Hi, I'd like a wireless wheeled pipe inspection crawler with a pan-and-tilt camera in next year's catalogue. The buyers are small drainage contractors and councils who can't justify a tethered rig with a van round it. Plan on 100 a year. Parts and labour should stay under about €2,500 each, and we don't want big tooling bills up front.

It has to work in round pipes from 500 mm bore, so keep it within 420 long, 340 wide and 300 high. Aim for 4 kg, because one person lets it down the manhole on a rope. Design for three times its weight, call it 125 N, on the rope, on any one wheel, and on the side of the camera turret if it rolls over. It should do 0.6 m/s on the flat and climb 20 degrees all day with a 0.2 kg gas sensor or locator on a standard action-camera mount (M5 screw). Splash and dirt to IP54, please, and if it drives into deep water it must float. Radio reach of 300 m in a straight pipe.

It can't turn round in a small pipe, so the operator has to see and light the way back too. The camera should cover a full circle, and tilt from straight down to straight up. People grab the turret, so keep its skin under 50 °C at the light level used for a whole job, in 25 °C air. Customers already own our sealed 14.8 V, 5 Ah packs (132 x 43 x 38 mm, 480 g, XT60 plug plus a five-way balance plug). One pack must last two hours at a mean 37 W, and a gloved hand must be able to change it.

# The design

**1. What the pipe, the slope and the rope ask**

My mass budget is 1.1 kg for drives, 1.0 for wheels, 0.8 for the hull, 0.67 for turret and camera, 0.48 for the battery and 0.45 for electronics and lamps. That makes 4.5 kg, or 4.7 with the accessory, so the 4 kg aim is in trouble from the start.

- Climbing 20°: 4.7 × 9.81 × sin 20° = 15.8 N. On 140 mm wheels that is 1.10 N m in all.
- Turning on the spot, with friction 0.7 and the wheels 100 mm ahead of and behind the middle: about 3.2 N m of scrub, or 0.49 N m per wheel.
- Rope, wheel and turret: 3 × 4.7 × 9.81 = 138 N each, as 125 N would be only 2.7 times the weight with the accessory.

**2. Four driven wheels, each with its own motor**

One motor per side with a chain would need 1.10 / 2 = 0.55 N m on the slope, above the 0.5 N m rating of a 37 mm gearmotor, and would put a chain through the hull. With four motors, a rear pair that takes 70% of the load needs 0.7 × 1.10 / 2 = 0.39 N m each. The 1.5 N m peak covers turning. At 100 rpm the tyres give π × 0.14 × 100 / 60 = 0.73 m/s.

Opposite motors lie tail to tail with 6.4 mm between them, which sets the hull's 150 mm width. The gearbox shaft is 7 mm off centre. I turn the motor so that its body stands above the axle, and the belly clears the floor by 53 mm. A 200 mm wheelbase inside a 232 mm track keeps the scrub down.

**3. The wheel must not hang on the gearbox**

138 N sideways on the tread is 138 × 70 = 9,660 N mm. On the motor's 6 mm shaft that is about 455 MPa, even before its flat is cut. So a stainless stub axle runs in two ball bearings 28 mm apart, in a milled aluminium carrier. Each bearing sees 9,660 / 28 = 345 N, of 530 N static. The axle is 8 mm at the wheel end, and a lip seal lies outside the bearings. There it bends at 32 × 9,660 / (π × 8³) = 192 MPa, before its flat and tapped end are counted. Annealed 303 can yield from about 190 MPa, so it takes cold-drawn bar of about 400 MPa.

The carrier sits in the hull's side on an O-ring. Its M3 x 10 motor screws pass 7.5 mm of aluminium and enter 2.5 mm; the gearbox threads are only 3 mm deep, with gears behind them.

**4. A hull without a big tool**

An injection tool for a 325 mm tub with side openings can't be spread over 100 a year within the cost aim. Tub and deck are therefore sintered PA12 with 3 mm walls, sealed and painted. Printed parts this long may differ by almost a millimetre, so each deck screw has 0.5 mm of play all round. A 4 mm silicone-foam gasket is squeezed to 2.7 mm, where a lip and a collar at each of the eleven screws stop it.

Rims are needed 400 times a year and are small, so they are moulded in glass-filled nylon. The tyres are moulded rubber over closed-cell foam, which also adds buoyancy.

The lowering eye sits at the tail, so the crawler goes down nose first. Two M4 bolts pass through a solid 14 mm transom to washers and lock nuts, so the eye itself doesn't hang on melted-in inserts. The tub does: eleven deck screws in such inserts carry it, loaded sideways.

**5. Full circle without a slip ring**

Twelve wires and two Ethernet pairs cross the pan axis. A slip ring for all of them costs money and can disturb the video. A full circle doesn't need endless turning, so a 270° servo drives the turret through 56 and 42 teeth: 270 × 56 / 42 = 360°. The wires run down an 18 mm spindle bore into a loose coil in a tray.

The servo gives 0.42 N m rated at the turret. With the turret's 0.67 kg a full 20 mm off the axis on a steep side slope, it needs 0.67 × 9.81 × 0.02 = 0.13 N m, plus seal drag.

138 N at the tilt axis acts 96.5 mm above the upper pan bearing. With 17 mm between the two 6805 bearings, the upper one takes 138 × 113.5 / 17 = 921 N, well inside its static rating of over 2 kN.

**6. A small sealed pod between two cheeks**

The camera and a rangefinder sit in a resin pod, 57 mm wide in a 62 mm slot. A miniature 0.38 N m servo turns it directly through one stainless trunnion; the other is hollow for the wires. Even 10 mm off the axis, the pod's 0.1 kg asks only 0.01 N m plus seal drag, of 0.12 N m rated. Both trunnions slide inward into the open pod, so seals and bearings can be changed.

**7. Light without a hot turret**

Six lamp panels: two in the nose, two in the tail, two in the cheeks. On two hours' power each runs at about 30% and makes 1.8 W of heat. Through the 6.7 mm nylon pocket floor under a 28 x 17 mm panel, at 0.25 W/m K, that would mean about 56 K/W, or 100 K. An aluminium plug under each cheek panel leads the heat to a 3 mm spreader inside the turret, and round the lamps the hand meets only nylon. The video recorder makes another 2 W; it hangs on a finned aluminium hatch in the turret's rear slope, which is its heat sink. Hull lamps use bent aluminium spreaders that reach into the open air behind the wheels.

**8. Battery and radio**

The pack lies across the rear deck in a drained bay, under a lid with two thumb screws. Both its plugs stay on the open deck, where gloves can reach them. A bought 2.4 GHz video and control radio feeds two rod aerials. One main board hangs from the deck on 50 mm standoffs.

**How the pieces are made**

- Sintered PA12: tub, deck, battery lid, accessory bracket, lowering eye, cable tray, yoke, turret floor, cheek cover. No tools.
- Printed resin: the two pod halves, for fine detail.
- Turned or milled: carriers, hubs, axles, trunnions, pan housing and spindle, recorder hatch. These hold the bearing, seal and thread fits that printing can't.
- Laser-cut sheet: spreaders and servo plates. The pan servo plate's seat and window are milled in one set-up, to hold the 49 mm gear centres.
- Hobbed acetal: the pan gears.
- Cut foam: gaskets, pads and strips.
- Bought: motors, servos, camera, recorder, radio, bearings, seals, switch and vents.

**Order of assembly**

1. Melt the inserts into the tub. Build four drive units on the bench and slide them in from outside.
2. Build the turret: spreader, heat plugs and lamps, then pod, trunnions and camera, then the floor with its board and spindle, then the tilt servo, hatch and cheek cover.
3. Fit lamps, eye, sockets, radio, pan housing and pan servo to the deck; add the turret, gears and main board.
4. Plug in the leads, close the deck on its gasket and leak-test the hull.
5. Fit bracket, aerials, hubs, wheels and battery.

In service, one M4 screw frees a wheel, a knurled cap opens to the memory card, and the hatch and cheek cover open the turret from outside.

**Check against the brief**

- Size: met. 370 of 420 mm long over front tyres and eye, 300 of 340 wide, about 268 of 300 high with the pod's back corner uppermost.
- 500 mm bore: met. On its tyre shoulders the crawler stands about 41 mm higher than on a flat floor, so the top is near 310 mm.
- Mass 4 kg: missed, about 4.5 kg. Four motors and metal carriers are the price of the climb and the wheel load. 125 N is then 2.8 times its weight. Will 4.5 kg do for the buyer? Fewer motors would fail the climb.
- Loads of 125 N, raised to 138 N for the weight with the accessory: bearings met by the sums above; axles met only in cold-drawn bar, which the model doesn't call for yet; wheels, hull, eye and turret to be tested at 138 N.
- Speed: met, 0.73 m/s for the 0.6 asked.
- 20° climb: motor torque met, 0.39 of 0.5 N m rated; grip on slime to be tested. 30° is for short climbs only.
- Accessory mount: met, three fingers with a trapped M5 nut, but only with a short M5 x 20 screw, as the lamp housings on both sides leave no room for a long one.
- Two hours: missed with a cold or aged pack, to be tested with a new one. 74 Wh / 37 W = 2.0 h, but only with a new pack run right down; there is no reserve for cold or age. May the lamps dim to stretch an older pack? That is for the buyer to say.
- Existing packs: met, 132 x 43 x 38 mm in a bay of 135 x 46 x 41.4 mm under the lid, whose 5 mm foam pad is squeezed to 3.4 mm, with a socket for each plug.
- Glove change: to be tested. The thumb screws and plugs are in the open, but the balance plug is small, and the exposed contacts need grease.
- IP54: to be tested.
- Floating: to be tested. Hull and tyres displace an estimated 5.7 litres against 4.7 kg. Afloat it moves slowly, and not against a current.
- Camera travel: full circle to be tested, tilt missed by up to 7° at one end. By their ratings the servos give just 360° and 180°, with nothing to spare, and the tilt servo's 25-tooth spline can sit up to 7° off. It takes a tilt servo with at least 195° (180 + 2 × 7.2). Looking straight down it sees mostly its own turret and deck. Does the buyer need to see the pipe's floor there?
- Light both ways: met, with two fixed lamps at each end and two that pan with the camera but don't tilt.
- Turret skin: missed at the recorder's aluminium hatch, which at an estimated 35 K over the air reaches 60 °C; that is the price of cooling the recorder in a sealed turret. To stay within 25 K the hatch needs larger fins that leave the card cap free to grip, with well over (35 / 25)^1.25 = 1.5 times the open surface, as still air carries off less heat per kelvin from a cooler hatch, to be proved by measurement. The nylon round the lamps is estimated at 17 K over the air, or 42 °C, still to be tested. Full light is for bursts; held long, the skin could near 70 °C. So each cheek lamp's driver dims it to hold its panel to 55 °C. At the two-hour light the panel stands an estimated 22 K over the air and the skin 17 K, so the skin would reach its 25 K with the panel at 25 × 22 / 17 = 32 K, or 57 °C. A test must still confirm that limit.
- Radio reach: to be tested.
- Cost and tooling: not costed, so the €2,500 isn't shown. Printed shells, hobby-class motors and servos, and no slip ring serve it; only the rims and tyres need moulds.

**What comes next**

The model below has none of these changes yet; all five points, and the tests still open above, hold up its release.

1. Redraw the hatch and measure its temperature.
2. Choose the tilt servo.
3. Get the buyer's answers on mass, older packs and the view straight down.
4. Call for cold-drawn bar in the axles.
5. Cost parts, labour and the moulds.

design.py (build123d, millimetres) builds the pieces and their assembly, and ends with product, the parts list, where each made piece names the folder of its shop programs. Its other words: bodies: what moves as one, the first standing still; joins: how the copies of a body hold; joints: a tree, each at 0 in the pose drawn; couples: gears, screws, belts and cables; rolls: how it runs on the floor; order: each copy with the way it comes from, and how far; show: about six seconds of the product at work; along: threaded on before the wire is fixed; yearly: how many are made in a year; spec: the ratings, loads, sizes and flows of such a product; drives: what moves each axis; tools: tool points with their payload; harnesses: wires and cables with their ends, holds and runs, cut to length. Part 1 of 4:

FILE: design.py
"""Wireless four-wheel pipe inspection crawler with a pan and tilt camera turret. The nose points to -y."""
import math
from functools import cache

from build123d import *


# ---- Axes
TRACK, WHEELBASE, AXLE_Z = 232, 200, 70
PAN_Y, PAN_POSE = -22, 35
TURRET_Z, TILT_H = 147, 87  # foot of the turret; tilt axis above it

# ---- Hull
HULL_W, NOSE, TAIL = 150, -160, 165
BELLY, SEAM, DECK = 53, 116, 146
KEEL, BOW_R, KNUCKLE, CORNER_R = 146, 24, 9, 4
WALL = 3
SEAL_LAND, SEAL_LIP, GASKET_T, GASKET_GAP = 8, 1.5, 4, 2.7  # the lip stops the foam gasket at a third of squeeze
BROW_Z, BROW_L = 137, 62  # the lamp housings fall to this height over this length
STERN_Z, STERN_L = 141, 16
RAMP_W, RAMP_Z, RAMP_L = 85, 118, 56
RAMP_ANGLE = math.degrees(math.atan2(DECK - RAMP_Z, RAMP_L))
SCREW_X, SCREW_SEAT, NOSE_SEAT = 68, DECK - 3.2, SEAM + 7.8
DECK_SCREWS = [(s * SCREW_X, y) for s in (-1, 1) for y in (-122, -48, 34, 140)] + [(s * 16, TAIL - 7) for s in (-1, 1)]
NOSE_SCREW = (0, NOSE + 24)  # under the accessory bracket
DECK_PLAY = 0.5  # all round each deck screw, its head and each corner tab, as deck and tub may differ by 0.9 over their length
DECK_HOLE_D, DECK_COUNTERBORE_D = 3 + 2 * DECK_PLAY, 5.5 + 2 * DECK_PLAY  # for ISO 4762 M3; the counterbore is that of DIN 974-1
DECK_BOSS_D, SEAL_CORNER_R = 9.7, 4
DECK_PAD, DECK_COLLAR, DECK_TIP_ROOM = 13.5, 7.5, 9.5  # each deck screw is tightened to 0.3 N m onto a collar that stands level with the lip
BRACKET_AT, BRACKET_W, BRACKET_L, BRACKET_T = 30, 31, 40, 5  # its middle, measured up the ramp
BRACKET_SCREWS = [(0, -14.5), (-7, 13), (7, 13)]
FINGER_T, FINGER_GAP, FINGER_R, FINGER_H = 3, 3.2, 7, 14  # action-camera mount, for an M5 x 20 screw with a knurled head of up to 16 across
FINGER_NUT, FINGER_TRAP = (5, 8, 4.7), 4.5  # ISO 4032 M5, and the depth of its trap
EYE_Z, EYE_R, EYE_WIRE, EYE_OUT, EYE_FOOT = 135, 19, 8, 12, 7
EYE_SCREW_X, EYE_FOOT_W, TRANSOM, TRANSOM_HOLE = 29, 11, 14, 4.3  # two bolts in the ring's plane pass through the thick transom
AERIAL_X, AERIAL_Y, AERIAL_H = 64, 55, 95
STATUS_AT = (52, -92)
SERVICE_D, SERVICE_T, SERVICE_SUNK, SERVICE_ANGLE = 8, 5, 1.5, 202
SWITCH_AT, VENT_AT = (-40, 58), (-48, 137)
FITTING_CORD, FITTING_GLAND = 1.5, 1.1  # O-rings under the fittings' heads
POWER_AT, BALANCE_AT, POWER_EARS = (38, 60), (50, 134), 12.5
POWER_BODY, POWER_MOUTH, BALANCE_BODY, BALANCE_MOUTH = (17.6, 10.2), 4, (17, 8), 9
BALANCE_SUNK, BALANCE_BOARD, BALANCE_ROW = 4, (18, 16), 5.5  # a board on the socket's pins puts a resistor in each cell tap
BALANCE_PIN_X = [k * 2.5 for k in range(-2, 3)]  # JST XH

# ---- Battery, across the rear deck
BATTERY = (132, 43, 38)
BAY_Y, BAY_L, BAY_W, BAY_FLOOR = 99, 135, 46, 127  # 1.5 of room all round for a swollen pack
BAY_STRIP = (30, 12, 2)  # foam strips on the bay's walls hold it in the middle
LID_H, LID_WALL, LID_EAR, PAD_T = 24.4, 2, 33, 5
POWER_LEAD, BALANCE_LEAD, LEAD_Z = -9, 13, 156  # where the two leads leave the pack's end

# ---- Lamp panels: x runs from the LEDs to the plug
LAMP_L, LAMP_W, LAMP_T, LAMP_CORNER, LAMP_HOLE_D, SPREADER_T = 28, 17, 1, 1, 2.2, 2
LAMP_X, LAMP_Z = 56.5, 126.5
LED_X, LED_PITCH = -5.5, 6.6
LAMP_HOLES = [(11.3, -6.1), (11.3, 6.1)]
COVER_H, COVER_DEPTH, COVER_WALL, COVER_R, COVER_GUARD = 6, 4.5, 1.3, 1.6, 0.5  # the cover's face lies behind the hull's
COVER_NECK_X, COVER_NECK_W = 9.2, 8.2  # the neck houses the plug, and is potted round its wires
LAMP_WIRE_X, LAMP_WIRE_D = 32, 3.4
SPREADER_R, SPREADER_HOLE, WING_OFF = 2, 3.8, 0.5  # a hull lamp's spreader turns the corner, and its wing lies in the open behind the wheel
WING_ROOT, WING_FOOT, WING_L, WING_DROP, WING_FOOT_DROP = 8, 86, 118, 24.5, 60  # from the lamp's seat and its middle
WING_SCREWS = [(-22, -4.5), (-92, -4.5)]
CHEEK_LAMP_X, CHEEK_LAMP_R, CHEEK_LAMP_ANGLE, CHEEK_LAMP_DROP, CHEEK_WIRE_AT = 43.5, 23.5, 45, 2, 17
POCKET_W, POCKET_FLOOR, POCKET_WALL = 18, 4.7, 3.5  # a cheek lamp's pocket is sunk in a solid corner of the shell

# ---- Cooling of the cheek lamps: a plug under each panel leads its heat to a spreader inside the turret, where no hand meets it
PLUG_D, PLUG_HEAD_D, PLUG_L, PLUG_LEAD, PLUG_SCREW_D, PLUG_SCREW_SUNK = 12, 15, 7, 0.3, 4.3, 2.3
ARCH_T, ARCH_R, ARCH_BEND_R, ARCH_TURN, ARCH_X = 3, 29.2, 4, 17, (34, 54)  # each arch is rolled to the crown from ARCH_TURN behind its top
APRON_Z, ARCH_END_Z = (9, 31.5), 39  # an apron joins the two arches' front legs
NECK_X, NECK_ENDS = (40, 52.5), [(8, 40), (17, 60)]  # the necks pass the bosses on the way in; each edge's notch ends so far down the lamp's slope, and at this angle behind the top
ARCH_RIB = (3, 20)  # four ribs in the shell centre the legs, and keep the thickness of their bedding
ARCH_WINDOW = (5, 15, 8)  # for the lamp's wires: its width, its start down the slope, its end under the tilt axis

# ---- Wheels
TYRE_D, TYRE_W, TYRE_WALL, LUG_H, LUGS, LUG_DRAFT, RIB_W = 140, 68, 2, 3, 24, 12, 3.5
RIM_D, RIM_W, FLANGE_D, RIM_WALL, PADDLES = 92, 60, 97, 2, 6
RIM_SEAT, RIM_DISC, RIM_BOSS, RIM_BOSS_D, DRAFT = 17.5, 3, 6, 18, 0.6  # from the tyre's middle plane

# ---- Wheel drives, along the axle from the gearbox's face
MOTOR_X, MOTOR_OFF, MOTOR_RING = 71, 7, 31
MOTOR_TAP_L, MOTOR_SCREW_L = 3, 10  # the 37 mm gearbox's gears lie right behind its M3 threads, and a longer screw jams them
SPIGOT_D, SPIGOT_L, CARRIER_W, CARRIER_H, CARRIER_R, CARRIER_T = 38, 4, 54, 46, 8, 3.5
CARRIER_D, CARRIER_L, CARRIER_LEAD, RELIEF_D, LIP_D = 21, 47.5, 0.4, 14.5, 10
CARRIER_HOLES = [(x, y - MOTOR_OFF) for x in (-22, 22) for y in (-16, 16)]
MOTOR_HOLES = [(MOTOR_RING / 2 * math.cos(math.radians(a)), MOTOR_RING / 2 * math.sin(math.radians(a)) - MOTOR_OFF) for a in (30, 150, 210, 330)]
AXLE_BEARING, HEAD_BEARING, AXLE_SEAL = (8, 16, 5), (12, 18, 4), (8, 14, 4)  # bore, outside, width
HEAD_BEARING_AT, BEARING_AT, SEAL_AT = 7.5, 35, 42  # 28 between the bearings: 138 N sideways on the tread is 345 N on each, of 530 static
HEAD_FROM, BEARING_TO = HEAD_BEARING_AT + HEAD_BEARING[2], BEARING_AT + AXLE_BEARING[2]
HEAD_SEAT_L = HEAD_FROM + 0.3
JOURNAL_D, HEAD_JOURNAL_D = 8.008, 12.01  # m5
AXLE_END_D, AXLE_FROM, AXLE_TO, HEAD_D, HEAD_TO, SHANK_D, SOCKET_D, SOCKET_L = 7.97, 7, 60, 13.5, 22, 10, 6, 15.5
AXLE_FLAT, AXLE_FLAT_L, AXLE_TAP_L, AXLE_THREAD_L, GRUB_AT, SPACER_PLAY = 3.5, 6, 13, 10, 15, 0.1
SLEEVE_D, SLEEVE_L, SLEEVE_BORE, SLEEVE_PILOT, SLEEVE_STEP = 17.95, HEAD_BEARING_AT - 0.1, 15.5, 12.1, 5.5
MOTOR_PLUG = (0, -21, -61.6)
HUB_FROM, HUB_FLANGE, HUB_FACE, HUB_TO, HUB_GRUB_AT = 48.5, 56.5, 62.5, 65, 52.5
HUB_D, HUB_BOSS_D, HUB_PILOT_D, PEG_R, PEGS = 28, 17, 12, 10.5, 3

# ---- Pan unit, from the deck's top
PAN_BEARING, PAN_SEAL, PAN_SEAT = (25, 37, 7), (28, 35, 5), 36.98  # N7
HOUSING_D, HOUSING_L, HOUSING_FLANGE_D, HOUSING_FLANGE_T, HOUSING_LIP = 48, 29.1, 69, 3, 1.5
HOUSING_SCREW_R, PLATE_SCREW_R, PLATE_T, PLATE_FLOOR, PLATE_TAP_L, PLATE_DRILL_L = 31, 21.25, 5, 3, 6.5, 8
PILOT_D, PILOT_L, PLATE_LEAD, PLATE_EYE = 47.98, 3, 0.3, 34.5  # the housing's end, g6, centres the servo plate in a 48 H7 seat
PAN_SHOULDER, PAN_SPACER_L, PAN_SPACER_D = -5, 10, 28
SPINDLE_D, SPINDLE_BORE, SPINDLE_END = 24.99, 18, -55.5
SPINDLE_FLANGE_D, SPINDLE_NECK, SPINDLE_TOP, SPINDLE_SCREW_R = 42, 4, 9, 17.5
SPINDLE_SCREW_ANGLES = (45, 135, 225, 300)  # uneven, so that the turret fits one way only
MODULE, SPINDLE_TEETH, SERVO_TEETH, BACKLASH = 1, 42, 56, 0.1  # 270 degrees of the servo give 360
GEAR_Z, GEAR_W, GEAR_HUB_D, GEAR_L, GEAR_WEB, GEAR_EYE, GEAR_LEAD = -52, 7, 34, 13, 3, 7, 0.3
GEAR_CENTRES = MODULE * (SPINDLE_TEETH + SERVO_TEETH) / 2
KEY_W, KEY_L, KEY_FLOOR, KEYWAY_TO = 3, 10, 10.7, 13.9  # DIN 6885
SPINDLE_GROOVE = (23.9, 1.3)  # DIN 471
SPINDLE_GLAND = (22, 27.2, 1.5)  # inside, outside and depth, for an O-ring of 2 under the turret's floor
SERVO_CASE, SERVO_MID, SERVO_EAR_T = (40.4, 20), -10.1, 2.5
SERVO_WINDOW = (41.8, 20.1, 1.6)  # milled to the case's width, which lies along the line of centres
SERVO_NOTCH_W, SERVO_NOTCH_L = 5, 4  # in the window's end: the servo's lead goes through the plate with its case
SERVO_NOTCH_AT = (SERVO_MID + SERVO_WINDOW[0] / 2, GEAR_CENTRES)
SERVO_HOLES = [(SERVO_MID + x, y) for x in (-24.75, 24.75) for y in (-5, 5)]
HORN_D, HORN_SEAT, HORN_SCREW_R, HORN_FACE = 20, 20.1, 7, 16.9

# ---- Boards and radio, hung from the deck
MAIN_L, MAIN_W, MAIN_Y, BOARD_T, STANDOFF_L = 120, 120, -10, 1.6, 50
MAIN_HOLES = [(x, y) for x in (-55, 55) for y in (-55, 55)]
MAIN_TOP = SEAM - STANDOFF_L
TRAY_D, TRAY_H, TRAY_WALL, TRAY_LEG = 72, 10, 1.2, 5  # the trunk's slack lies coiled in it, under the spindle
TRAY_HOLES = [(x, y) for x in (-18, 18) for y in (-13, 13)]
TRAY_TIE = (-30, 0, TRAY_LEG + TRAY_WALL)
EDGE_PLUG_Y, MOTOR_PLUG_X, LAMP_PLUG_X = 54, (20, 40), (39, 26)  # along the main board's front and rear edges
LAMP_PINS = ["LAMP{}_A", "LAMP{}_K", "HEAT{}"]
ETHERNET_PINS = ["ETH_TXP", "ETH_TXN", "ETH_RXP", "ETH_RXN"]
RANGE_PINS = ["VCAM", "GND", "RANGE_TX", "RANGE_RX"]
TRUNK_PINS = ["VTILT", "GND", "VCAM", "TILT", *[pin.format(k) for pin in LAMP_PINS for k in (5, 6)], *RANGE_PINS[2:]]
RADIO_PINS = ["VRADIO", "GND", "RADIO_TX", "RADIO_RX"]
RECORDER_PINS = ["VCAM", "GND"]
PAN_PINS, TILT_PINS = ["GND", "VPAN", "PAN"], ["GND", "VTILT", "TILT"]
BALANCE_PINS = ["CELL0", "CELL1", "CELL2", "CELL3", "CELL4"]
SENSE_PINS = ["SENSE1", "SENSE2", "SENSE3", "SENSE4"]
MOTOR_PINS = ["M{}_A", "GND", "ENC{}_A", "ENC{}_B", "VENC", "M{}_B"]
RADIO, RADIO_Y, RADIO_Z, VIDEO_PLUG_X = (78, 30, 15), -81, 134, -30
RADIO_PLATE = (84, 47)
RADIO_HOLES = [(x, y) for x in (-32, 32) for y in (-9, 9)]
RADIO_POSTS = [(x, y) for x in (-22, 22) for y in (-19, 19)]
COAX_TIES = [(s * 46, PAN_Y, 139) for s in (-1, 1)]
TAIL_TIES = [(x, BAY_Y, 120) for x in (-LAMP_WIRE_X, LAMP_WIRE_X, BALANCE_AT[0])]

# ---- Turret, from its foot; it looks along its own -y
FOOT_R, CROWN_R, CHEEK_R, KNEE_H, TOE_H, EDGE_R = 68, 66, 32, 41, 6, 7
SLOT_W, SLOT_FLOOR, SLOT_CURVE, SLOT_BEVEL = 62, 38, 34, 2
CHANNEL_W, CHANNEL_FALL = 26, 4
LIP_R, LIP_Y, LIP_FALL = 24, -22, 22  # the slot's floor runs out into the channel in a round lip
FACET_AT, FACET_TURN, FACET_RISE, FACET_FROM = 64, 21, 27, -34.5  # a crescent blends each side of the front slope into the drum
SHELL, FLOOR_T, FLOOR_R, FLOOR_SCREW_R, HUB_TOP = 2.5, 2.5, 66, 57.5, 11
FLOOR_GASKET_T, FLOOR_GAP, FLOOR_LAND, FLOOR_PAD, FLOOR_COLLAR = 3, 2, 3.4, 13.5, 7.5  # collars stop the foam at a third of squeeze
FLOOR_SCREW_ANGLES = (40, 90, 140, 220, 270, 320)
TURRET_BOARD, TURRET_BOARD_AT = (28, 50), (40.5, 0, 11)  # under the cheek cover
TURRET_BOARD_HOLES = [(0, -21.5), (0, 21.5)]
TRUNK_TIE = (17, 0, 21)
CHEEK_HOLD_Z = 52  # a bead of silicone holds each lamp's lead on the spreader
SADDLE_TIES, POD_TIE = [(0, -20, 31.5), (0, 14, 31.5)], (-60.5, 0, 42)

# ---- Service openings of the turret, each shut on a foam gasket by M2 screws
LAND_W, LAND_PAD, LAND_COLLAR, LAND_T, LID_SEAT = 5, 9, 5, 3, 2  # collars stop the foam at a third of squeeze
CHEEK_COVER_X, CHEEK_COVER_R, CHEEK_COVER_LOW = 58.5, 23, 16  # over the tilt servo and the turret board's plugs
CHEEK_COVER_SCREWS = [(s * y, z) for y, z in ((18.5, 20.5), (18.5, 60), (12, 101)) for s in (-1, 1)]
HATCH_Y, HATCH_T, HATCH_BLOCK = 48, 7, 28  # the aluminium hatch on the rear slope carries the recorder, and is its heat sink
HATCH_CORNERS = [(40, -15), (40, 3), (20, 19)]  # across, and down the slope
HATCH_SCREWS = [(s * x, y) for x, y in ((35.5, -10.5), (18, 14.5)) for s in (-1, 1)]
FINS, FIN_T, FIN_GAP, FIN_TO = 4, 1.5, 3.2, 8  # on each side of the card port
RECORDER, RECORDER_EARS, RECORDER_EAR_Y, RECORDER_PLUG_Y, RECORDER_GAP = (30, 20, 6), 18, 5, -4.5, 0.5
POST_X, POST_W, POST_T = 16, 11, 4
CARD, CARD_Z, CARD_PROUD = (11, 15, 0.8), 4.5, 5  # microSD: it stands on the port's axis, proud of its face, inside the hollow cap
CAP_THREAD, CAP_PITCH, CAP_D, CAP_H, CAP_SHANK, CAP_BORE, CAP_RELIEF, CAP_GLAND_D = 20, 1, 26, 8, 7, 15, (18.4, 2), 24

# ---- Tilt axis, from the pod's middle
TILT_BEARING, TILT_SEAL = (10, 19, 5), (12, 19, 3)
TILT_BEARING_AT, TILT_SEAT, CUP_D, CUP_L, CUP_FLANGE_D, CUP_FLANGE_T = 34.5, 18.98, 22, 9.8, 24, 1  # the seat is N7
TRUNNION_FROM, TRUNNION_NECK, TRUNNION_D, TRUNNION_HEAD_D, TRUNNION_FLATS = 23, 25, 9.99, 16, 13
TRUNNION_GROOVE, TRUNNION_GROOVE_AT, TRUNNION_BORE = (9.7, 2), 25.7, 7.5
TRUNNION_ROOM = 0.25  # all round each head in its printed pocket, so that the driven one's flat bears on the shelf alone
BUSH_AT, BUSH_L, BUSH_BORE, BUSH_D = 23.5, 5, 2.2, 8.3  # pressed in after the harness is threaded, it closes on the wires, and swells out at its free ends
DRIVE_HEAD_FROM, DRIVE_SCREW_AT, SHELF_W, SHELF_L = 16.5, 20, 9, 8.5  # the drive trunnion's long head is screwed onto a shelf in the pod
CABLE_TRUNNION_TO, DRIVE_TRUNNION_TO, END_FLOAT = 41.5, 41, 0.15
SPLINE_D, SPLINE_ROOT, SPLINE_TEETH, SPLINE_L, SPLINE_DRILL_L, SPLINE_LEAD = 4, 3.6, 25, 4.5, 6.5, 0.5  # the servo's 25-tooth spline is a push fit in the drive trunnion
TILT_SERVO_X, TILT_SERVO_MID, TILT_SERVO_PITCH, TILT_SERVO_CASE, TILT_EAR_T = 47.5, -6, 30, (23.5, 8, 17), 1
TILT_EAR_HOLES = [(TILT_SERVO_MID + s * TILT_SERVO_PITCH / 2, 0) for s in (-1, 1)]
TILT_PLATE_T, TILT_PLATE_HOLES = 2, [(-14, -11), (-14, 11)]
CHEEK_BOSS_L = 8.5  # short, so that the lamps' spreader passes
PILLAR_M, PILLAR_PITCH, PILLAR_L, PILLAR_STUD, PILLAR_AF, PILLAR_DEPTH = 3, 0.5, 5, 6, 5.5, 3.5  # the plate's two standoffs

# ---- Camera pod, about the tilt axis
POD_R, POD_L, POD_SPLIT, POD_WALL = 23, 57, 10, 2.5
POD_GASKET_T, POD_GAP, POD_COLLAR = 1.5, 1, 3.8  # collars round the screws stop the foam at a third of squeeze
SNOUT_W, SNOUT_Y, SNOUT_LOW, LENS_Z, RANGE_Z = 17, -29, -17, 5.5, -10
LENS_WINDOW, RANGE_WINDOW, WINDOW_T, SNOUT_BLEND = 12, 8, 1, 2
POD_VENT_AT = (19, 5)
BACK_W, BACK_TOP, BACK_Y, BACK_FLANGE = 45, 26, 23, 2.5
POD_SCREWS = [(x, z) for x in (-25.5, 25.5) for z in (-15, 15)]
CAMERA_Y, CAMERA_EARS, RANGE_Y, RANGE_EARS, SENSOR_T = -11, 13, -13, 9, 6
CAMERA_PLUG = (6, -5)  # across and up from the lens

# ---- Fasteners
CLEAR = {2: 2.3, 2.5: 2.9, 3: 3.4, 4: 4.5}
INSERT_L = {2: 4, 3: 6}
SMA = 6.35

UP, DOWN = (Align.CENTER, Align.CENTER, Align.MIN), (Align.CENTER, Align.CENTER, Align.MAX)
SIDES = (-1, 1)
FLIP = Rot(180, 0, 0)


def frame(origin, x, z):
    return Plane(origin, x_dir=x, z_dir=z).location


def circle_of(radius, angles):
    return [(radius * math.cos(math.radians(a)), radius * math.sin(math.radians(a))) for a in angles]


DIAGONALS = (45, 135, 225, 315)
CORNERS = [(s, y) for y in (-WHEELBASE / 2, WHEELBASE / 2) for s in SIDES]
DRIVES = [frame((s * MOTOR_X, y, AXLE_Z), (0, -s, 0), (s, 0, 0)) for s, y in CORNERS]
WHEELS = [at * Pos(0, 0, TRACK / 2 - MOTOR_X) for at in DRIVES]
TYRES = [frame((s * TRACK / 2, y, AXLE_Z), (0, -1, 0), (1, 0, 0)) for s, y in CORNERS]
PAN = Pos(0, PAN_Y, DECK)
SPINDLE = PAN * Rot(0, 0, PAN_POSE)
PAN_SERVO = PAN * Pos(0, GEAR_CENTRES, -HOUSING_L - PLATE_FLOOR) * FLIP
SERVO_POSE = -90 + 180 / SERVO_TEETH + (90 - PAN_POSE) * SPINDLE_TEETH / SERVO_TEETH  # tooth meets gap
SERVO_GEAR = PAN * Pos(0, GEAR_CENTRES, GEAR_Z) * Rot(0, 0, SERVO_POSE)
TURRET = Pos(0, PAN_Y, TURRET_Z) * Rot(0, 0, PAN_POSE)
POD = TURRET * Pos(0, 0, TILT_H)
TRUNNIONS = [frame((0, 0, 0), (0, 0, 1), (s, 0, 0)) for s in SIDES]  # in the pod: cable side, drive side
TILT_SERVO = frame((TILT_SERVO_X, 0, TILT_H), (0, 0, 1), (-1, 0, 0))  # in the turret
TILT_EARS = [TILT_SERVO * Pos(x, y) * FLIP for x, y in TILT_EAR_HOLES]
TILT_PLATE_SEATS = [TILT_SERVO * Pos(x, y, TILT_EAR_T + TILT_PLATE_T) * FLIP for x, y in TILT_PLATE_HOLES]
TILT_STANDOFF_SEATS = [at * Pos(0, 0, -PILLAR_L) for at in TILT_PLATE_SEATS]
LAMP_FACE = SPREADER_T + LAMP_T
LAMP_SUNK = LAMP_FACE + COVER_H + COVER_GUARD
WING_X = LAMP_X - HULL_W / 2 - WING_OFF  # in the lamp
HULL_LAMPS = [frame((s * LAMP_X, y - way * LAMP_SUNK, LAMP_Z), (-s, 0, 0), (0, way, 0)) for y, way in ((NOSE, -1), (TAIL, 1)) for s in SIDES]
WING_SEATS = [frame((s * (HULL_W / 2 + WING_OFF), y + way * (along - LAMP_SUNK), LAMP_Z + up), (0, 1, 0), (s, 0, 0))
              for y, way in ((NOSE, -1), (TAIL, 1)) for s in SIDES for along, up in WING_SCREWS]
CHEEK_LAMPS = [Pos(s * CHEEK_LAMP_X, 0, TILT_H) * Rot(CHEEK_LAMP_ANGLE, 0, 0) * Rot(0, 0, -90) * Pos(CHEEK_LAMP_DROP, 0, CHEEK_LAMP_R) for s in SIDES]
PLUG_SEATS = [at * Pos(LED_X, 0, SPREADER_T) for at in CHEEK_LAMPS]
ARCH_SEATS, ARCH_SEAT_R = [at * Pos(0, 0, -PLUG_L) for at in PLUG_SEATS], CHEEK_LAMP_R + SPREADER_T - PLUG_L
LAMPS = HULL_LAMPS + [TURRET * at for at in CHEEK_LAMPS]
BRACKET = Pos(0, NOSE, RAMP_Z) * Rot(RAMP_ANGLE, 0, 0) * Pos(0, BRACKET_AT)
EYE = frame((0, TAIL, EYE_Z), (1, 0, 0), (0, 1, 0))
SLOPE = math.degrees(math.atan2(KNEE_H - TOE_H, FOOT_R - CHEEK_R))
HATCH_SEAT = Pos(0, HATCH_Y, KNEE_H - (HATCH_Y - CHEEK_R) * math.tan(math.radians(SLOPE))) * Rot(-SLOPE, 0, 0)
HATCH = TURRET * HATCH_SEAT * Pos(0, 0, POD_GAP)
RECORDER_AT = frame((0, -CARD_Z, -RECORDER_GAP - RECORDER[1] / 2), (-1, 0, 0), (0, 1, 0))  # on the hatch
CHEEK_SEAT = Plane.YZ.offset(CHEEK_COVER_X).location
COVER_SEATS = [CHEEK_SEAT * Pos(at) for at in CHEEK_COVER_SCREWS] + [HATCH_SEAT * Pos(at) for at in HATCH_SCREWS]
FORWARD, REARWARD = Rot(90, 0, 0), Rot(-90, 0, 0)  # turn z to -y and to +y
SHELF_SEAT = Pos(DRIVE_SCREW_AT, -TRUNNION_FLATS / 2) * REARWARD
POD_VENT = Pos(POD_VENT_AT[0], -POD_R - 2, POD_VENT_AT[1]) * FORWARD
LENS, RANGE = (Pos(0, SNOUT_Y, z) * FORWARD for z in (LENS_Z, RANGE_Z))
CAMERA_SEATS = [Pos(s * CAMERA_EARS, CAMERA_Y, LENS_Z) * REARWARD for s in SIDES] + [Pos(s * RANGE_EARS, RANGE_Y, RANGE_Z) * REARWARD for s in SIDES]
POD_SEATS = [Pos(x, POD_SPLIT, z) * REARWARD for x, z in POD_SCREWS]
TURRET_BOARD_SEATS = [Pos(TURRET_BOARD_AT) * Pos(x, y) for x, y in TURRET_BOARD_HOLES]
RECORDER_SEATS = [RECORDER_AT * Pos(s * RECORDER_EARS, RECORDER_EAR_Y) for s in SIDES]
PEG_HOLES = circle_of(PEG_R, range(30, 360, 360 // PEGS))
HOUSING_HOLES, PLATE_HOLES, HORN_HOLES = (circle_of(r, DIAGONALS) for r in (HOUSING_SCREW_R, PLATE_SCREW_R, HORN_SCREW_R))
SPINDLE_HOLES = circle_of(SPINDLE_SCREW_R, SPINDLE_SCREW_ANGLES)
FLOOR_HOLES = circle_of(FLOOR_SCREW_R, FLOOR_SCREW_ANGLES)
FLOOR_SEATS = [Pos(x, y, FLOOR_T) * FLIP for x, y in FLOOR_HOLES]
SERVICE_HOLE = PAN * Pos(*circle_of(FLOOR_SCREW_R, [SERVICE_ANGLE]))  # each floor screw is turned over it, and undone through a hole in the main board
TRAY = Pos(0, PAN_Y, MAIN_TOP)
TRAY_SEATS = [Pos(x, y) * FLIP for x, y in TRAY_HOLES]
MAIN_TRAY_HOLES = [(x, y + PAN_Y - MAIN_Y) for x, y in TRAY_HOLES]
MAIN_SERVICE_HOLE, MAIN_SERVICE_D = (SERVICE_HOLE.position.X, SERVICE_HOLE.position.Y - MAIN_Y), 6
DECK_SEATS = [Pos(x, y, SEAM) for x, y in (*DECK_SCREWS, NOSE_SCREW)]
CARRIER_SEATS = [at * Pos(x, y, SPIGOT_L) for at in DRIVES for x, y in CARRIER_HOLES]
HOUSING_SEATS = [PAN * Pos(x, y) for x, y in HOUSING_HOLES]
BRACKET_SEATS = [BRACKET * Pos(x, y) for x, y in BRACKET_SCREWS]
EYE_SEATS = [EYE * Pos(s * EYE_SCREW_X, 0) for s in SIDES]
EYE_NUT_SEATS = [at * Pos(0, 0, -TRANSOM) * FLIP for at in EYE_SEATS]
STRIP_SEATS = [frame((x, BAY_Y + s * BAY_W / 2, DECK - 8), (1, 0, 0), (0, -s, 0)) for x in (-40, 40) for s in SIDES] \
    + [frame((s * BAY_L / 2, BAY_Y, DECK - 8), (0, 1, 0), (-s, 0, 0)) for s in SIDES]
LID_SEATS = [Pos(0, BAY_Y + s * LID_EAR, DECK) for s in SIDES]
POWER_SEATS = [Pos(POWER_AT[0] + s * POWER_EARS, POWER_AT[1], DECK) for s in SIDES]
RADIO_SEATS = [Pos(x, RADIO_Y + y, RADIO_Z + SPREADER_T) * FLIP for x, y in RADIO_POSTS]
STANDOFF_SEATS = [Pos(x, MAIN_Y + y, SEAM) * FLIP for x, y in MAIN_HOLES]
FITTING_SEATS = [Pos(*at, DECK) for at in (STATUS_AT, VENT_AT)] + [Pos(s * AERIAL_X, AERIAL_Y, DECK - WALL) * FLIP for s in SIDES]
SWITCH_SEAT = Pos(*SWITCH_AT, DECK)
LAMP_SEATS = [at * Pos(x, y) for at in HULL_LAMPS for x, y in LAMP_HOLES]
CHEEK_LAMP_SEATS = [at * Pos(x, y, SPREADER_T) for at in CHEEK_LAMPS for x, y in LAMP_HOLES]


# ================================================================ Features

def bosses(places, d, depth):
    """Round bosses that reach down from each place."""
    with Locations(*places):
        Cylinder(d / 2, depth, align=DOWN)


def bores(places, d, depth, lead=0):
    """Flat-bottomed holes down from each place, with a lead-in."""
    with Locations(*places):
        Cylinder(d / 2, depth, align=DOWN, mode=Mode.SUBTRACT)
        if lead:
            Cone(d / 2, d / 2 + lead, lead, align=DOWN, mode=Mode.SUBTRACT)


def insert_holes(places, thread, bonded=False):
    """Blind holes for brass inserts: heat-set in nylon, bonded in resin."""
    bores(places, thread + (1.1 if bonded else 1), INSERT_L[thread] + 1)


def turned(*outline, mode=Mode.ADD):
    """Revolves an outline of (diameter, z) about z."""
    with BuildSketch(Plane.XZ) as half:
        Polygon(*[(d / 2, z) for d, z in outline], align=None)
    revolve(half.sketch, Axis.Z, mode=mode)


def groove(floor_d, width, z, outside=40):
    """A groove round z, from z upward."""
    with BuildSketch(Plane.XY.offset(z)) as band:
        Circle(outside / 2)
        Circle(floor_d / 2, mode=Mode.SUBTRACT)
    extrude(band.sketch, width, mode=Mode.SUBTRACT)


def block(x, y, z, mode=Mode.ADD):
    """A box between the limits given for each axis."""
    with Locations((min(x), min(y), min(z))):
        Box(abs(x[1] - x[0]), abs(y[1] - y[0]), abs(z[1] - z[0]), align=Align.MIN, mode=mode)


# ================================================================ Skin

@cache
def tub_skin(inset=0):
    """The tub's outside, or the room that lies a wall's thickness within it."""
    with BuildPart() as skin:
        with BuildSketch(Plane.YZ) as side:
            Polygon((NOSE + inset, SEAM), (NOSE + inset, SEAM - KNUCKLE), (inset - KEEL, BELLY + inset), (KEEL - inset, BELLY + inset),
                    (TAIL - inset, SEAM - KNUCKLE), (TAIL - inset, SEAM), align=None)
            fillet(side.vertices().group_by(Axis.Y)[1], BOW_R - inset)
            fillet(side.vertices().group_by(Axis.Y)[0], BOW_R - inset)
        extrude(amount=HULL_W / 2 - inset, both=True)
        fillet([e for e in skin.edges() if abs(e.center().X) > 1 and e.center().Z < SEAM - 1], 2)
    return skin.part


@cache
def deck_skin(inset=0):
    """The deck with its two lamp brows and the ramp between them."""
    nose, tail, top, low = NOSE + inset, TAIL - inset, DECK - inset, SEAM - 10
    with BuildPart() as skin:
        with BuildSketch(Plane.YZ):
            with BuildLine():
                Polyline((NOSE - 1, BROW_Z - inset), (NOSE - 1, low), (TAIL + 1, low), (TAIL + 1, STERN_Z - inset))
                TangentArc((TAIL - STERN_L, top), (TAIL + 1, STERN_Z - inset), tangent=(1, 0))
                Line((TAIL - STERN_L, top), (NOSE + BROW_L, top))
                TangentArc((NOSE + BROW_L, top), (NOSE - 1, BROW_Z - inset), tangent=(-1, 0))
            make_face()
        extrude(amount=HULL_W / 2 - inset, both=True)
        fillet([e for e in skin.edges() if abs(e.center().X) > 1 and e.center().Z > BROW_Z - inset], CORNER_R - inset + 0.5)
        with BuildSketch(Plane.XY.offset(SEAM)):
            with Locations((0, (nose + tail) / 2)):
                RectangleRounded(HULL_W - 2 * inset, tail - nose, 2)
        extrude(amount=DECK, mode=Mode.INTERSECT)
        sunk = inset / math.cos(math.radians(RAMP_ANGLE))
        with BuildSketch(Plane.YZ):
            Polygon((NOSE, RAMP_Z - sunk), (NOSE + 2 * RAMP_L, 2 * DECK - RAMP_Z - sunk), (NOSE, 2 * DECK - RAMP_Z), align=None)
        extrude(amount=RAMP_W / 2 + inset, both=True, mode=Mode.SUBTRACT)
    return skin.part


def slot_section(y, grow):
    """The U between the cheeks, at one depth."""
    half, waist, top = SLOT_W / 2 + grow, SLOT_FLOOR + SLOT_CURVE, TILT_H + 2 * CHEEK_R
    with BuildSketch(Plane.XZ.offset(-y)) as section:
        with BuildLine():
            Polyline((-half, waist), (-half, top), (half, top), (half, waist))
            add(Edge.make_ellipse(half, SLOT_CURVE + grow, Plane((0, waist)), 180, 360))
        make_face()
    return section.sketch


@cache
def turret_skin(inset=0):
    """A slightly conical drum, cut away in front and behind to two round-topped cheeks."""
    slope, cheek = math.tan(math.radians(SLOPE)), CHEEK_R - inset
    knee = KNEE_H - inset * (math.hypot(1, slope) - slope)
    low, top = -20, TILT_H + CHEEK_R + 1
    toe = cheek + (knee - low) / slope
    taper = (FOOT_R - CROWN_R) / top
    with BuildPart() as skin:
        with Locations(Pos(0, 0, low) * Rot(0, 0, 90)):
            Cone(FOOT_R - low * taper - inset, CROWN_R - inset, top - low, align=UP)
        with BuildSketch(Plane.YZ) as side:
            with BuildLine():
                Polyline((-cheek, TILT_H), (-cheek, knee), (-toe, low), (toe, low), (cheek, knee), (cheek, TILT_H))
                ThreePointArc((cheek, TILT_H), (0, TILT_H + cheek), (-cheek, TILT_H))
            make_face()
            fillet([v for v in side.vertices() if abs(v.Y - knee) < 0.01], 8 + inset)
        extrude(amount=FOOT_R + 10, both=True, mode=Mode.INTERSECT)
        drum = skin.faces().filter_by(GeomType.CONE)
        fillet([e for e in drum.edges() if e.center().Z > 0], EDGE_R - inset)
        split(bisect_by=Plane.XY)
        extrude(slot_section(0, inset), FOOT_R, both=True, mode=Mode.SUBTRACT)
    return skin.part


@cache
def pod_skin():
    """A drum about the tilt axis with a snout for the lens and the rangefinder."""
    with BuildPart() as skin:
        with BuildSketch(Plane.YZ):
            with BuildLine():
                Polyline((0, POD_R), (POD_SPLIT, POD_R), (POD_SPLIT, -POD_R), (0, -POD_R))
                ThreePointArc((0, -POD_R), (-POD_R, 0), (0, POD_R))
            make_face()
        extrude(amount=POD_L / 2, both=True)
        fillet([e for e in skin.edges() if abs(e.center().X) > 1 and e.center().Y < POD_SPLIT - 1], 3)
        with BuildSketch(Plane.XZ) as snout:
            with Locations((0, LENS_Z)):
                Circle(SNOUT_W / 2)
                Rectangle(SNOUT_W, LENS_Z - SNOUT_LOW, align=(Align.CENTER, Align.MAX))
            fillet(snout.vertices().group_by(Axis.Y)[0], 4)
        extrude(amount=-SNOUT_Y)
        drum = max(skin.faces().filter_by(GeomType.CYLINDER), key=lambda f: f.area)
        fillet(drum.inner_wires()[0].edges(), SNOUT_BLEND)
        fillet(skin.edges().group_by(Axis.Y)[0], 1)
        bosses([POD_VENT], 9, 8)
        fillet(skin.edges().filter_by(GeomType.CIRCLE).sort_by_distance(POD_VENT.position)[0], 1)
    return skin.part


# ================================================================ Wheels

def tyre_section(grow):
    """The tyre's section, out to the carcass (0), the tread (LUG_H) or the inside (-TYRE_WALL)."""
    crown, side, bead = TYRE_D / 2 - LUG_H + grow, TYRE_W / 2 - 2 + min(grow, 2), RIM_W / 2 - RIM_WALL + min(grow, 0)
    wall = [(crown - 4.5, 27 + grow / 3), (crown - 8, side - 1.5), (FLANGE_D / 2 + 4.5, side), (FLANGE_D / 2 + 0.5, bead), (RIM_D / 2, bead)]
    with BuildSketch(Plane.XZ) as section:
        with BuildLine():
            Polyline(*wall, *[(r, -z) for r, z in wall[::-1]])
            ThreePointArc((wall[0][0], -wall[0][1]), (crown, 0), wall[0])
        make_face()
    return section.sketch


# One pitch of one half of the tread, as (round the tyre, from the centre rib outward)
TREAD = [
    [(-3, 3), (2.5, 3), (0, 7), (2, 10), (-1, 12), (-5.5, 7)],
    [(5.5, 3), (10.5, 3), (8.5, 7), (10.5, 10), (7, 12.5), (3.5, 7)],
    [(-4, 14.5), (0, 14.5), (3.5, 12.5), (7, 15.5), (4, 20), (0, 18.5), (-3, 20.5), (-7, 18)],
    [(-5, 23), (0, 21.5), (6, 23.5), (1.5, 30), (0.5, 36), (-11, 36), (-10, 30)],
]


def tread_block(outline):
    with BuildPart() as lug:
        with BuildSketch(Plane.YZ.offset(TYRE_D / 2 - 2 * LUG_H)):
            Polygon(*outline, align=None)
        extrude(amount=2 * LUG_H)
        draft(lug.faces().filter_by(Axis.X, reverse=True), Plane.YZ.offset(TYRE_D / 2 - LUG_H / 2), LUG_DRAFT)
    return lug.part


@cache
def make_tyre():
    with BuildPart() as pitch:
        for lug in TREAD[:-1]:
            add(tread_block(lug))
        with BuildSketch(Plane.YZ.offset(FLANGE_D / 2 + 6)):  # the shoulder lug runs down the side wall
            Polygon(*TREAD[-1], align=None)
        extrude(amount=TYRE_D / 8)
    halves = [Rot(0, 0, 90 / LUGS) * pitch.part, Rot(0, 0, -90 / LUGS) * pitch.part.mirror(Plane.XY)]  # half a pitch apart
    with BuildPart() as tyre:
        revolve(tyre_section(0), Axis.Z)
        Cylinder(TYRE_D / 2 + 1, RIB_W)
        with PolarLocations(0, LUGS):
            add(halves)
        revolve(tyre_section(LUG_H), Axis.Z, mode=Mode.INTERSECT)
        revolve(tyre_section(-TYRE_WALL), Axis.Z, mode=Mode.SUBTRACT)
    return tyre.part


def make_rim():
    half, face, slope = RIM_W / 2, RIM_SEAT + RIM_DISC, math.tan(math.radians(DRAFT))
    waist = RIM_D - 2 * RIM_WALL - 0.6
    with BuildPart() as paddles:  # they stiffen the disc; afloat they lie under water, and the tread drives it
        with BuildSketch(Plane.XY.offset(face - 1)):
            with PolarLocations(RIM_BOSS_D / 2 - 2, PADDLES):
                Rectangle(RIM_D / 2, RIM_WALL, align=(Align.MIN, Align.CENTER))
        extrude(amount=half - face + 1, taper=2 * DRAFT)
        turned((0, 0), (waist + 1, 0), (waist + 1, half - 1), (2 * HUB_D, half - 1), (RIM_BOSS_D, face + 2), (0, face + 2), mode=Mode.INTERSECT)
    with BuildPart() as rim:
        turned((0, RIM_SEAT), (waist, RIM_SEAT), (waist + 2 * slope * (half + RIM_SEAT), -half), (FLANGE_D, -half), (FLANGE_D, RIM_WALL - half - 0.2), (RIM_D, RIM_WALL - half),
               (RIM_D, half - RIM_WALL), (FLANGE_D, half - RIM_WALL + 0.2), (FLANGE_D, half), (waist + 2 * slope * (half - face), half), (waist, face),
               (RIM_BOSS_D, face), (RIM_BOSS_D - 1, RIM_SEAT + RIM_BOSS), (0, RIM_SEAT + RIM_BOSS))
        chamfer(rim.edges().group_by(Axis.Z)[0] + rim.edges().group_by(Axis.Z)[-1], 0.6)
        add(paddles.part)
        fillet(rim.edges().filter_by_position(Axis.Z, RIM_SEAT - 0.01, face + 0.01), 0.8)  # all roots on the disc
        bores([Pos(0, 0, RIM_SEAT) * FLIP], HUB_PILOT_D + 0.3, HUB_TO - HUB_FACE + 0.15, 0.5)
        bores([Pos(x, y, RIM_SEAT) * FLIP for x, y in PEG_HOLES], 5.8, RIM_BOSS, 0.4)
        Hole(CLEAR[4] / 2)
    return rim.part


# ================================================================ Hull

def seal_land(inset):
    """The band between tub and deck that the gasket lies on, with a pad round each screw."""
    with BuildSketch() as mouth:
        with Locations((0, (NOSE + TAIL) / 2)):
            RectangleRounded(HULL_W - 2 * SEAL_LAND, TAIL - NOSE - 2 * SEAL_LAND, SEAL_CORNER_R)
        with Locations(*DECK_SCREWS, NOSE_SCREW):
            Circle(DECK_PAD / 2, mode=Mode.SUBTRACT)
        with Locations(NOSE_SCREW):
            Rectangle(10, NOSE_SCREW[1] - NOSE - WALL, align=(Align.CENTER, Align.MAX), mode=Mode.SUBTRACT)
    with BuildSketch() as land:
        with Locations((0, (NOSE + TAIL) / 2)):
            RectangleRounded(HULL_W - 2 * inset, TAIL - NOSE - 2 * inset, 1.5)
        add(mouth.sketch, mode=Mode.SUBTRACT)
    return land.sketch


def tie_bridges(places):
    """Bridges for cable ties; the wires run along y over each place."""
    with Locations(*places):
        Box(5, 8, 5, align=DOWN)
        with Locations((0, 0, -1.8)):
            Box(5, 4, 1.8, align=DOWN, mode=Mode.SUBTRACT)


def lamp_pockets():
    """The hull lamps' pockets are blind; each has a slot to the side, through which its spreader goes in."""
    with Locations(*HULL_LAMPS):
        Box(LAMP_L + 1, LAMP_W + 0.6, LAMP_SUNK, align=UP, mode=Mode.SUBTRACT)
        with Locations((WING_X, 0)):
            Box(LAMP_L, LAMP_W + 0.6, SPREADER_T + 0.5, align=UP, mode=Mode.SUBTRACT)
            Box(2 * SPREADER_R + 1, LAMP_W + 0.6, SPREADER_R, align=DOWN, mode=Mode.SUBTRACT)
    with BuildSketch(*HULL_LAMPS[2:]) as ways:  # the tail lamps' wires lie sunk
        with Locations((LAMP_X - LAMP_WIRE_X - 6, 0)):
            SlotCenterToCenter(12, 5)
    extrude(ways.sketch, LAMP_SUNK, mode=Mode.SUBTRACT)


def make_tub():
    land = SEAM - GASKET_GAP
    screws = [(x, y, land) for x, y in (*DECK_SCREWS, NOSE_SCREW)]
    seats = [at * Pos(0, -MOTOR_OFF, SPIGOT_L) for at in DRIVES]
    with BuildPart() as tub:
        add(tub_skin())
        add(tub_skin(WALL), mode=Mode.SUBTRACT)
        extrude(Pos(0, 0, land) * seal_land(2), -WALL)
        bosses(screws, 9, 9)
        block((-1.5, 1.5), (NOSE + 4, NOSE_SCREW[1]), (land - 1, land - 16))  # gusset under the nose screw
        with Locations(*seats):
            with Locations((-22, 0, -1), (22, 0, -1)):
                Box(9, CARRIER_H - 3, 8, align=DOWN)
        bosses([at * Pos(0, 0, -1) for at in seats], SPIGOT_D + 7, SPIGOT_L - 1)
        for y in (-42, 0, 42):  # frames
            block((1 - HULL_W / 2, HULL_W / 2 - 1), (y - 1, y + 1), (BELLY + 2, land - 1))
            block((6 - HULL_W / 2, HULL_W / 2 - 6), (y - 1, y + 1), (BELLY + 6, land - WALL), Mode.SUBTRACT)
            block((SEAL_LAND - HULL_W / 2, HULL_W / 2 - SEAL_LAND), (y - 1, y + 1), (land - WALL, land), Mode.SUBTRACT)
        for side, y in CORNERS:  # cradles under the motor cans
            block((side * 27, side * 30), (y - 14, y + 14), (BELLY + 2, BELLY + 11))
        bores([at * Pos(0, 0, -40) for at in seats], 35.2, 12)
        with BuildSketch(Plane.XY.offset(land)):
            with Locations((0, (NOSE + TAIL) / 2)):
                RectangleRounded(HULL_W - 2 * SEAL_LIP, TAIL - NOSE - 2 * SEAL_LIP, 1.5)
        extrude(amount=GASKET_GAP, mode=Mode.SUBTRACT)
        bosses(DECK_SEATS, DECK_COLLAR, GASKET_GAP)
        insert_holes(DECK_SEATS + CARRIER_SEATS, 3)
        bores(DECK_SEATS, CLEAR[3], DECK_TIP_ROOM)
        bores(seats, SPIGOT_D + 0.4, 12)
        bores(seats, SPIGOT_D + 5.2, 1.5)  # gland of the carrier's O-ring
    return tub.part


def make_deck_gasket():
    with BuildPart() as gasket:
        extrude(seal_land(SEAL_LIP + 0.5), GASKET_T)
        bores([(x, y, GASKET_T) for x, y in (*DECK_SCREWS, NOSE_SCREW)], DECK_COLLAR, GASKET_T)
    return gasket.part

def make_deck():
    top = lambda *points: [(x, y, DECK) for x, y in points]
    posts = [(x, MAIN_Y + y) for x, y in MAIN_HOLES]
    nose_wires = [Pos(s * LAMP_WIRE_X, NOSE, LAMP_Z) * FORWARD for s in SIDES]
    tail_wires = [Pos(s * LAMP_WIRE_X, TAIL - LAMP_SUNK, LAMP_Z) * REARWARD for s in SIDES]
    with BuildPart() as fittings:  # all that stands on the deck's underside
        extrude(Pos(0, 0, SEAM) * seal_land(2), WALL)
        bosses(top(*DECK_SCREWS), DECK_BOSS_D, DECK - SEAM)
        bosses(top(*posts), 9, DECK - SEAM)
        block((-DECK_BOSS_D / 2, DECK_BOSS_D / 2), (NOSE, NOSE_SCREW[1] + DECK_BOSS_D / 2), (SEAM, DECK))
        bosses([PAN], 2 * HOUSING_SCREW_R + 9, 5)
        bosses(HOUSING_SEATS + BRACKET_SEATS + LID_SEATS, 8.5, 9)
        bosses([SERVICE_HOLE], SERVICE_D + 6, SERVICE_T)
        bosses(POWER_SEATS, 7.5, 7)
        with Locations(*WING_SEATS):
            Box(8.5, 8.5, 9.5, align=DOWN)
        for side in SIDES:
            block((side * (EYE_SCREW_X - 10), side * (EYE_SCREW_X + 11)), (TAIL - TRANSOM, TAIL), (LAMP_Z - 5.5, DECK))
        bosses(top((BALANCE_AT[0], BALANCE_AT[1] + 10)), 8, BALANCE_SUNK)  # backs the balance board beside its socket
        bosses(top(*[(x, RADIO_Y + y) for x, y in RADIO_POSTS]), 8, DECK - RADIO_Z - SPREADER_T)
        block((-HULL_W / 2, HULL_W / 2), (BAY_Y - BAY_W / 2 - WALL, BAY_Y + BAY_W / 2 + WALL), (BAY_FLOOR - WALL, DECK))
        bosses(LAMP_SEATS, 7.5, 7)
        with Locations(*[at * Pos(0, 0, LAMP_SUNK) for at in HULL_LAMPS]):
            Box(LAMP_L + 7, LAMP_W + 6, TRANSOM, align=DOWN)
        bosses(nose_wires, 8, 28)
        tie_bridges([Pos(at) * FLIP for at in COAX_TIES + TAIL_TIES])
        add(deck_skin(1), mode=Mode.INTERSECT)
    with BuildPart() as deck:
        add(deck_skin())
        add(deck_skin(WALL), mode=Mode.SUBTRACT)
        add(fittings.part)
        with BuildSketch(Plane.XY.offset(SEAM + WALL)):  # tabs that lead the deck into the tub's corners
            with Locations((0, (NOSE + TAIL) / 2)):
                with GridLocations(HULL_W - 2 * (SEAL_LAND + SEAL_CORNER_R), TAIL - NOSE - 2 * (SEAL_LAND + SEAL_CORNER_R), 2, 2):
                    Circle(SEAL_CORNER_R - DECK_PLAY)
        tabs = extrude(amount=-WALL - 6)
        chamfer(deck.edges().group_by(Axis.Z)[0], 1)
        bosses([(tab.center().X, tab.center().Y, SEAM + WALL) for tab in tabs.solids()], 11, WALL)
        block((-BAY_L / 2, BAY_L / 2), (BAY_Y - BAY_W / 2, BAY_Y + BAY_W / 2), (BAY_FLOOR, DECK), Mode.SUBTRACT)
        block((-HULL_W / 2, HULL_W / 2), (BAY_Y - 4, BAY_Y + 4), (BAY_FLOOR, BAY_FLOOR + 3), Mode.SUBTRACT)  # drains of the battery bay
        bosses(WING_SEATS, 8.5, WALL)
        lamp_pockets()
        bores(nose_wires, LAMP_WIRE_D, 30)
        bores(tail_wires, LAMP_WIRE_D, 8, 0.6)
        bores(top(*DECK_SCREWS, NOSE_SCREW), DECK_HOLE_D, DECK - SEAM)
        bores(top(*DECK_SCREWS), DECK_COUNTERBORE_D, DECK - SCREW_SEAT)
        bores(top(NOSE_SCREW), DECK_COUNTERBORE_D, DECK - NOSE_SEAT)
        bores([PAN], HOUSING_D + 0.4, 10)
        bores([PAN], HOUSING_D + 5.2, 1.5)  # gland of the housing's O-ring
        bores([SERVICE_HOLE], SERVICE_D, SERVICE_T)
        bores([SERVICE_HOLE], SERVICE_D + 3, SERVICE_SUNK)
        for seats, d in ((FITTING_SEATS, 6), ([SWITCH_SEAT], 12)):
            bores(seats, d + 0.5, WALL)
            bores(seats, d + 4.2, FITTING_GLAND)
        for at, (length, width) in ((POWER_AT, POWER_BODY), (BALANCE_AT, BALANCE_BODY)):
            with Locations(*top(at)):
                Box(length + 0.3, width + 0.3, 8, align=DOWN, mode=Mode.SUBTRACT)
        insert_holes(HOUSING_SEATS + BRACKET_SEATS + LID_SEATS + RADIO_SEATS + STANDOFF_SEATS + WING_SEATS, 3)
        insert_holes(POWER_SEATS + LAMP_SEATS, 2)
        bores(EYE_SEATS, TRANSOM_HOLE, TRANSOM)
        bores(EYE_SEATS, 7.8, FITTING_GLAND)
    return deck.part


def make_battery_lid():
    with BuildPart() as lid:
        Box(BAY_L + 2 * LID_WALL, BAY_W + 2 * LID_WALL, LID_H, align=UP)
        fillet(lid.edges().filter_by_position(Axis.Z, 1, LID_H), CORNER_R)
        offset(amount=-LID_WALL, openings=lid.faces().sort_by(Axis.Z)[0])
        with BuildSketch():
            SlotCenterToCenter(2 * LID_EAR, 14, rotation=90)
            Rectangle(BAY_L, BAY_W, mode=Mode.SUBTRACT)
        extrude(amount=WALL)
        bores([(0, s * LID_EAR, WALL) for s in SIDES], CLEAR[3], WALL)
        with BuildSketch(Plane.YZ.offset(BAY_L / 2 - 1)):  # the two leads leave here
            with Locations((POWER_LEAD, 0), (BALANCE_LEAD, 0)):
                RectangleRounded(12, 2 * (LEAD_Z - DECK + 5), 3)
        extrude(amount=2 * LID_WALL, mode=Mode.SUBTRACT)
    return lid.part


def make_battery_pad():
    with BuildPart() as pad:
        with BuildSketch():
            RectangleRounded(BATTERY[0] - 32, BATTERY[1] - 13, 4)
        extrude(amount=PAD_T)
    return pad.part


def make_battery_strip():
    with BuildPart() as strip:
        with BuildSketch():
            RectangleRounded(*BAY_STRIP[:2], 4)
        extrude(amount=BAY_STRIP[2])
    return strip.part


def make_accessory_bracket():
    pitch = FINGER_T + FINGER_GAP
    with BuildPart() as bracket:
        with BuildSketch():
            RectangleRounded(BRACKET_W, BRACKET_L, 11)
        extrude(amount=BRACKET_T)
        fillet(bracket.edges().group_by(Axis.Z)[-1], 1)
        with BuildSketch(*[Plane.YZ.offset(k * pitch) for k in (-1, 0, 1)]):
            with Locations((0, FINGER_H)):
                Circle(FINGER_R)
                Rectangle(2 * FINGER_R, FINGER_H - 1, align=(Align.CENTER, Align.MAX))
        extrude(amount=FINGER_T / 2, both=True)
        outer = Plane.YZ.offset(-pitch - FINGER_T / 2).location * Pos(0, FINGER_H)
        with Locations(outer):
            Cone(FINGER_R - 1, FINGER_R - 0.3, FINGER_TRAP, align=DOWN)
        with BuildSketch(outer):
            RegularPolygon(FINGER_NUT[1] / 2 + 0.1, 6, major_radius=False)
        extrude(amount=-FINGER_TRAP, mode=Mode.SUBTRACT)
        bores([outer * FLIP], 5.3, 2 * pitch + FINGER_T)
        bores([(x, y, BRACKET_T) for x, y in BRACKET_SCREWS], CLEAR[3], BRACKET_T)
    return bracket.part


def make_lowering_eye():
    with BuildPart() as eye:
        with Locations(Pos(0, 0, EYE_OUT) * FORWARD * Rot(0, 0, -90)):
            Torus(EYE_R, EYE_WIRE / 2)
        split(bisect_by=Plane.XY.offset(1))
        with BuildSketch():
            SlotCenterToCenter(2 * EYE_SCREW_X, EYE_FOOT_W)
        extrude(amount=EYE_FOOT)
        bores([(s * EYE_SCREW_X, 0, EYE_FOOT) for s in SIDES], CLEAR[4], EYE_FOOT)
    return eye.part


# ================================================================ Boards, lamps and spreaders

def plate(length, width, radius, thickness, holes, d):
    with BuildPart() as flat:
        with BuildSketch():
            RectangleRounded(length, width, radius)
            with Locations(*holes):
                Circle(d / 2, mode=Mode.SUBTRACT)
        extrude(amount=thickness)
    return flat.part


def make_main_board():
    with BuildPart() as board:
        add(plate(MAIN_L, MAIN_W, 4, BOARD_T, MAIN_HOLES, 3.2))
        bores([(x, y, BOARD_T) for x, y in MAIN_TRAY_HOLES], 2.2, BOARD_T)
        bores([(*MAIN_SERVICE_HOLE, BOARD_T)], MAIN_SERVICE_D, BOARD_T)
    return board.part


def make_turret_board():
    return plate(*TURRET_BOARD, 3, BOARD_T, TURRET_BOARD_HOLES, 2.2)


def make_balance_board():
    return plate(*BALANCE_BOARD, 1, BOARD_T, [(x, BALANCE_ROW) for x in BALANCE_PIN_X], 0.95)


def make_cable_tray():
    """Keeps the trunk's coil off the main board, and anchors its still end."""
    with BuildPart() as tray:
        with Locations((0, 0, TRAY_LEG)):
            Cylinder(TRAY_D / 2, TRAY_H, align=UP)
        bores([(0, 0, TRAY_LEG + TRAY_H)], TRAY_D - 2 * TRAY_WALL, TRAY_H - TRAY_WALL)
        fillet(tray.edges().group_by(Axis.Z)[-1], 0.5)
        bosses(TRAY_SEATS, 6.5, TRAY_LEG)
        block((-TRAY_D, TRAY_TIE[0] + 5), (-5, TRAY_D), (TRAY_LEG + TRAY_WALL, 2 * TRAY_H), Mode.SUBTRACT)  # the trunk leaves here
        with Locations(TRAY_TIE):  # two slots for its tie
            with GridLocations(6, 0, 2, 1):
                Box(1.8, 4, TRAY_WALL, align=DOWN, mode=Mode.SUBTRACT)
        insert_holes(TRAY_SEATS, 2)
    return tray.part


def make_lamp_board():
    return plate(LAMP_L, LAMP_W, LAMP_CORNER, LAMP_T, LAMP_HOLES, LAMP_HOLE_D)


def spreader_wing():
    """The part of a hull lamp's spreader that lies along the hull's side, over the bearing carrier and down behind it."""
    half = LAMP_W / 2
    with BuildSketch() as wing:
        Polygon((-SPREADER_R, -half), (-SPREADER_R, half), (-WING_L, half), (-WING_L, -WING_FOOT_DROP), (-WING_FOOT, -WING_FOOT_DROP),
                (-WING_FOOT, -WING_DROP), (-WING_ROOT, -WING_DROP), (-WING_ROOT, -half), align=None)
        fillet([v for v in wing.vertices() if v.X < -SPREADER_R - 1 and v.Y < 0], 4)
        fillet(wing.vertices().sort_by_distance((-WING_L, half))[0], 24)
        with Locations(*WING_SCREWS):
            Circle(SPREADER_HOLE / 2, mode=Mode.SUBTRACT)
        with Locations((BAY_Y - TAIL + LAMP_SUNK, BAY_FLOOR + 1 - LAMP_Z)):  # at the tail, the battery bay drains through it
            SlotOverall(12, 5, mode=Mode.SUBTRACT)
    return wing.sketch


def lamp_tab(root, width):
    """The end of a spreader that the lamp board lies on."""
    with BuildSketch() as tab:
        with Locations((root, 0)):
            Rectangle(LAMP_L / 2 - root, width, align=(Align.MIN, Align.CENTER))
        fillet(tab.vertices().group_by(Axis.X)[-1], LAMP_CORNER)
        with Locations(*LAMP_HOLES):
            Circle(LAMP_HOLE_D / 2, mode=Mode.SUBTRACT)
    return tab.sketch


@cache
def make_lamp_spreader():
    with BuildPart() as spreader:
        extrude(lamp_tab(WING_X + SPREADER_R, LAMP_W), SPREADER_T)
        revolve(spreader.faces().sort_by(Axis.X)[0], Axis((WING_X + SPREADER_R, 0, -SPREADER_R), (0, -1, 0)), 90)
        extrude(frame((WING_X, 0, 0), (0, 0, 1), (-1, 0, 0)) * spreader_wing(), SPREADER_T)
    return spreader.part


def make_mirrored_lamp_spreader():
    with BuildPart() as spreader:
        mirror(make_lamp_spreader(), Plane.XZ)
    return spreader.part


def on_slope(level, down):
    """A point seen along the tilt axis: so far toward the cheek lamps, and so far down their slope."""
    return Vector(-down, level).rotate(Axis.Z, CHEEK_LAMP_ANGLE)


def on_crown(radius, angle):
    """A point seen along the tilt axis, at an angle behind the top."""
    return Vector(0, radius).rotate(Axis.Z, -angle)
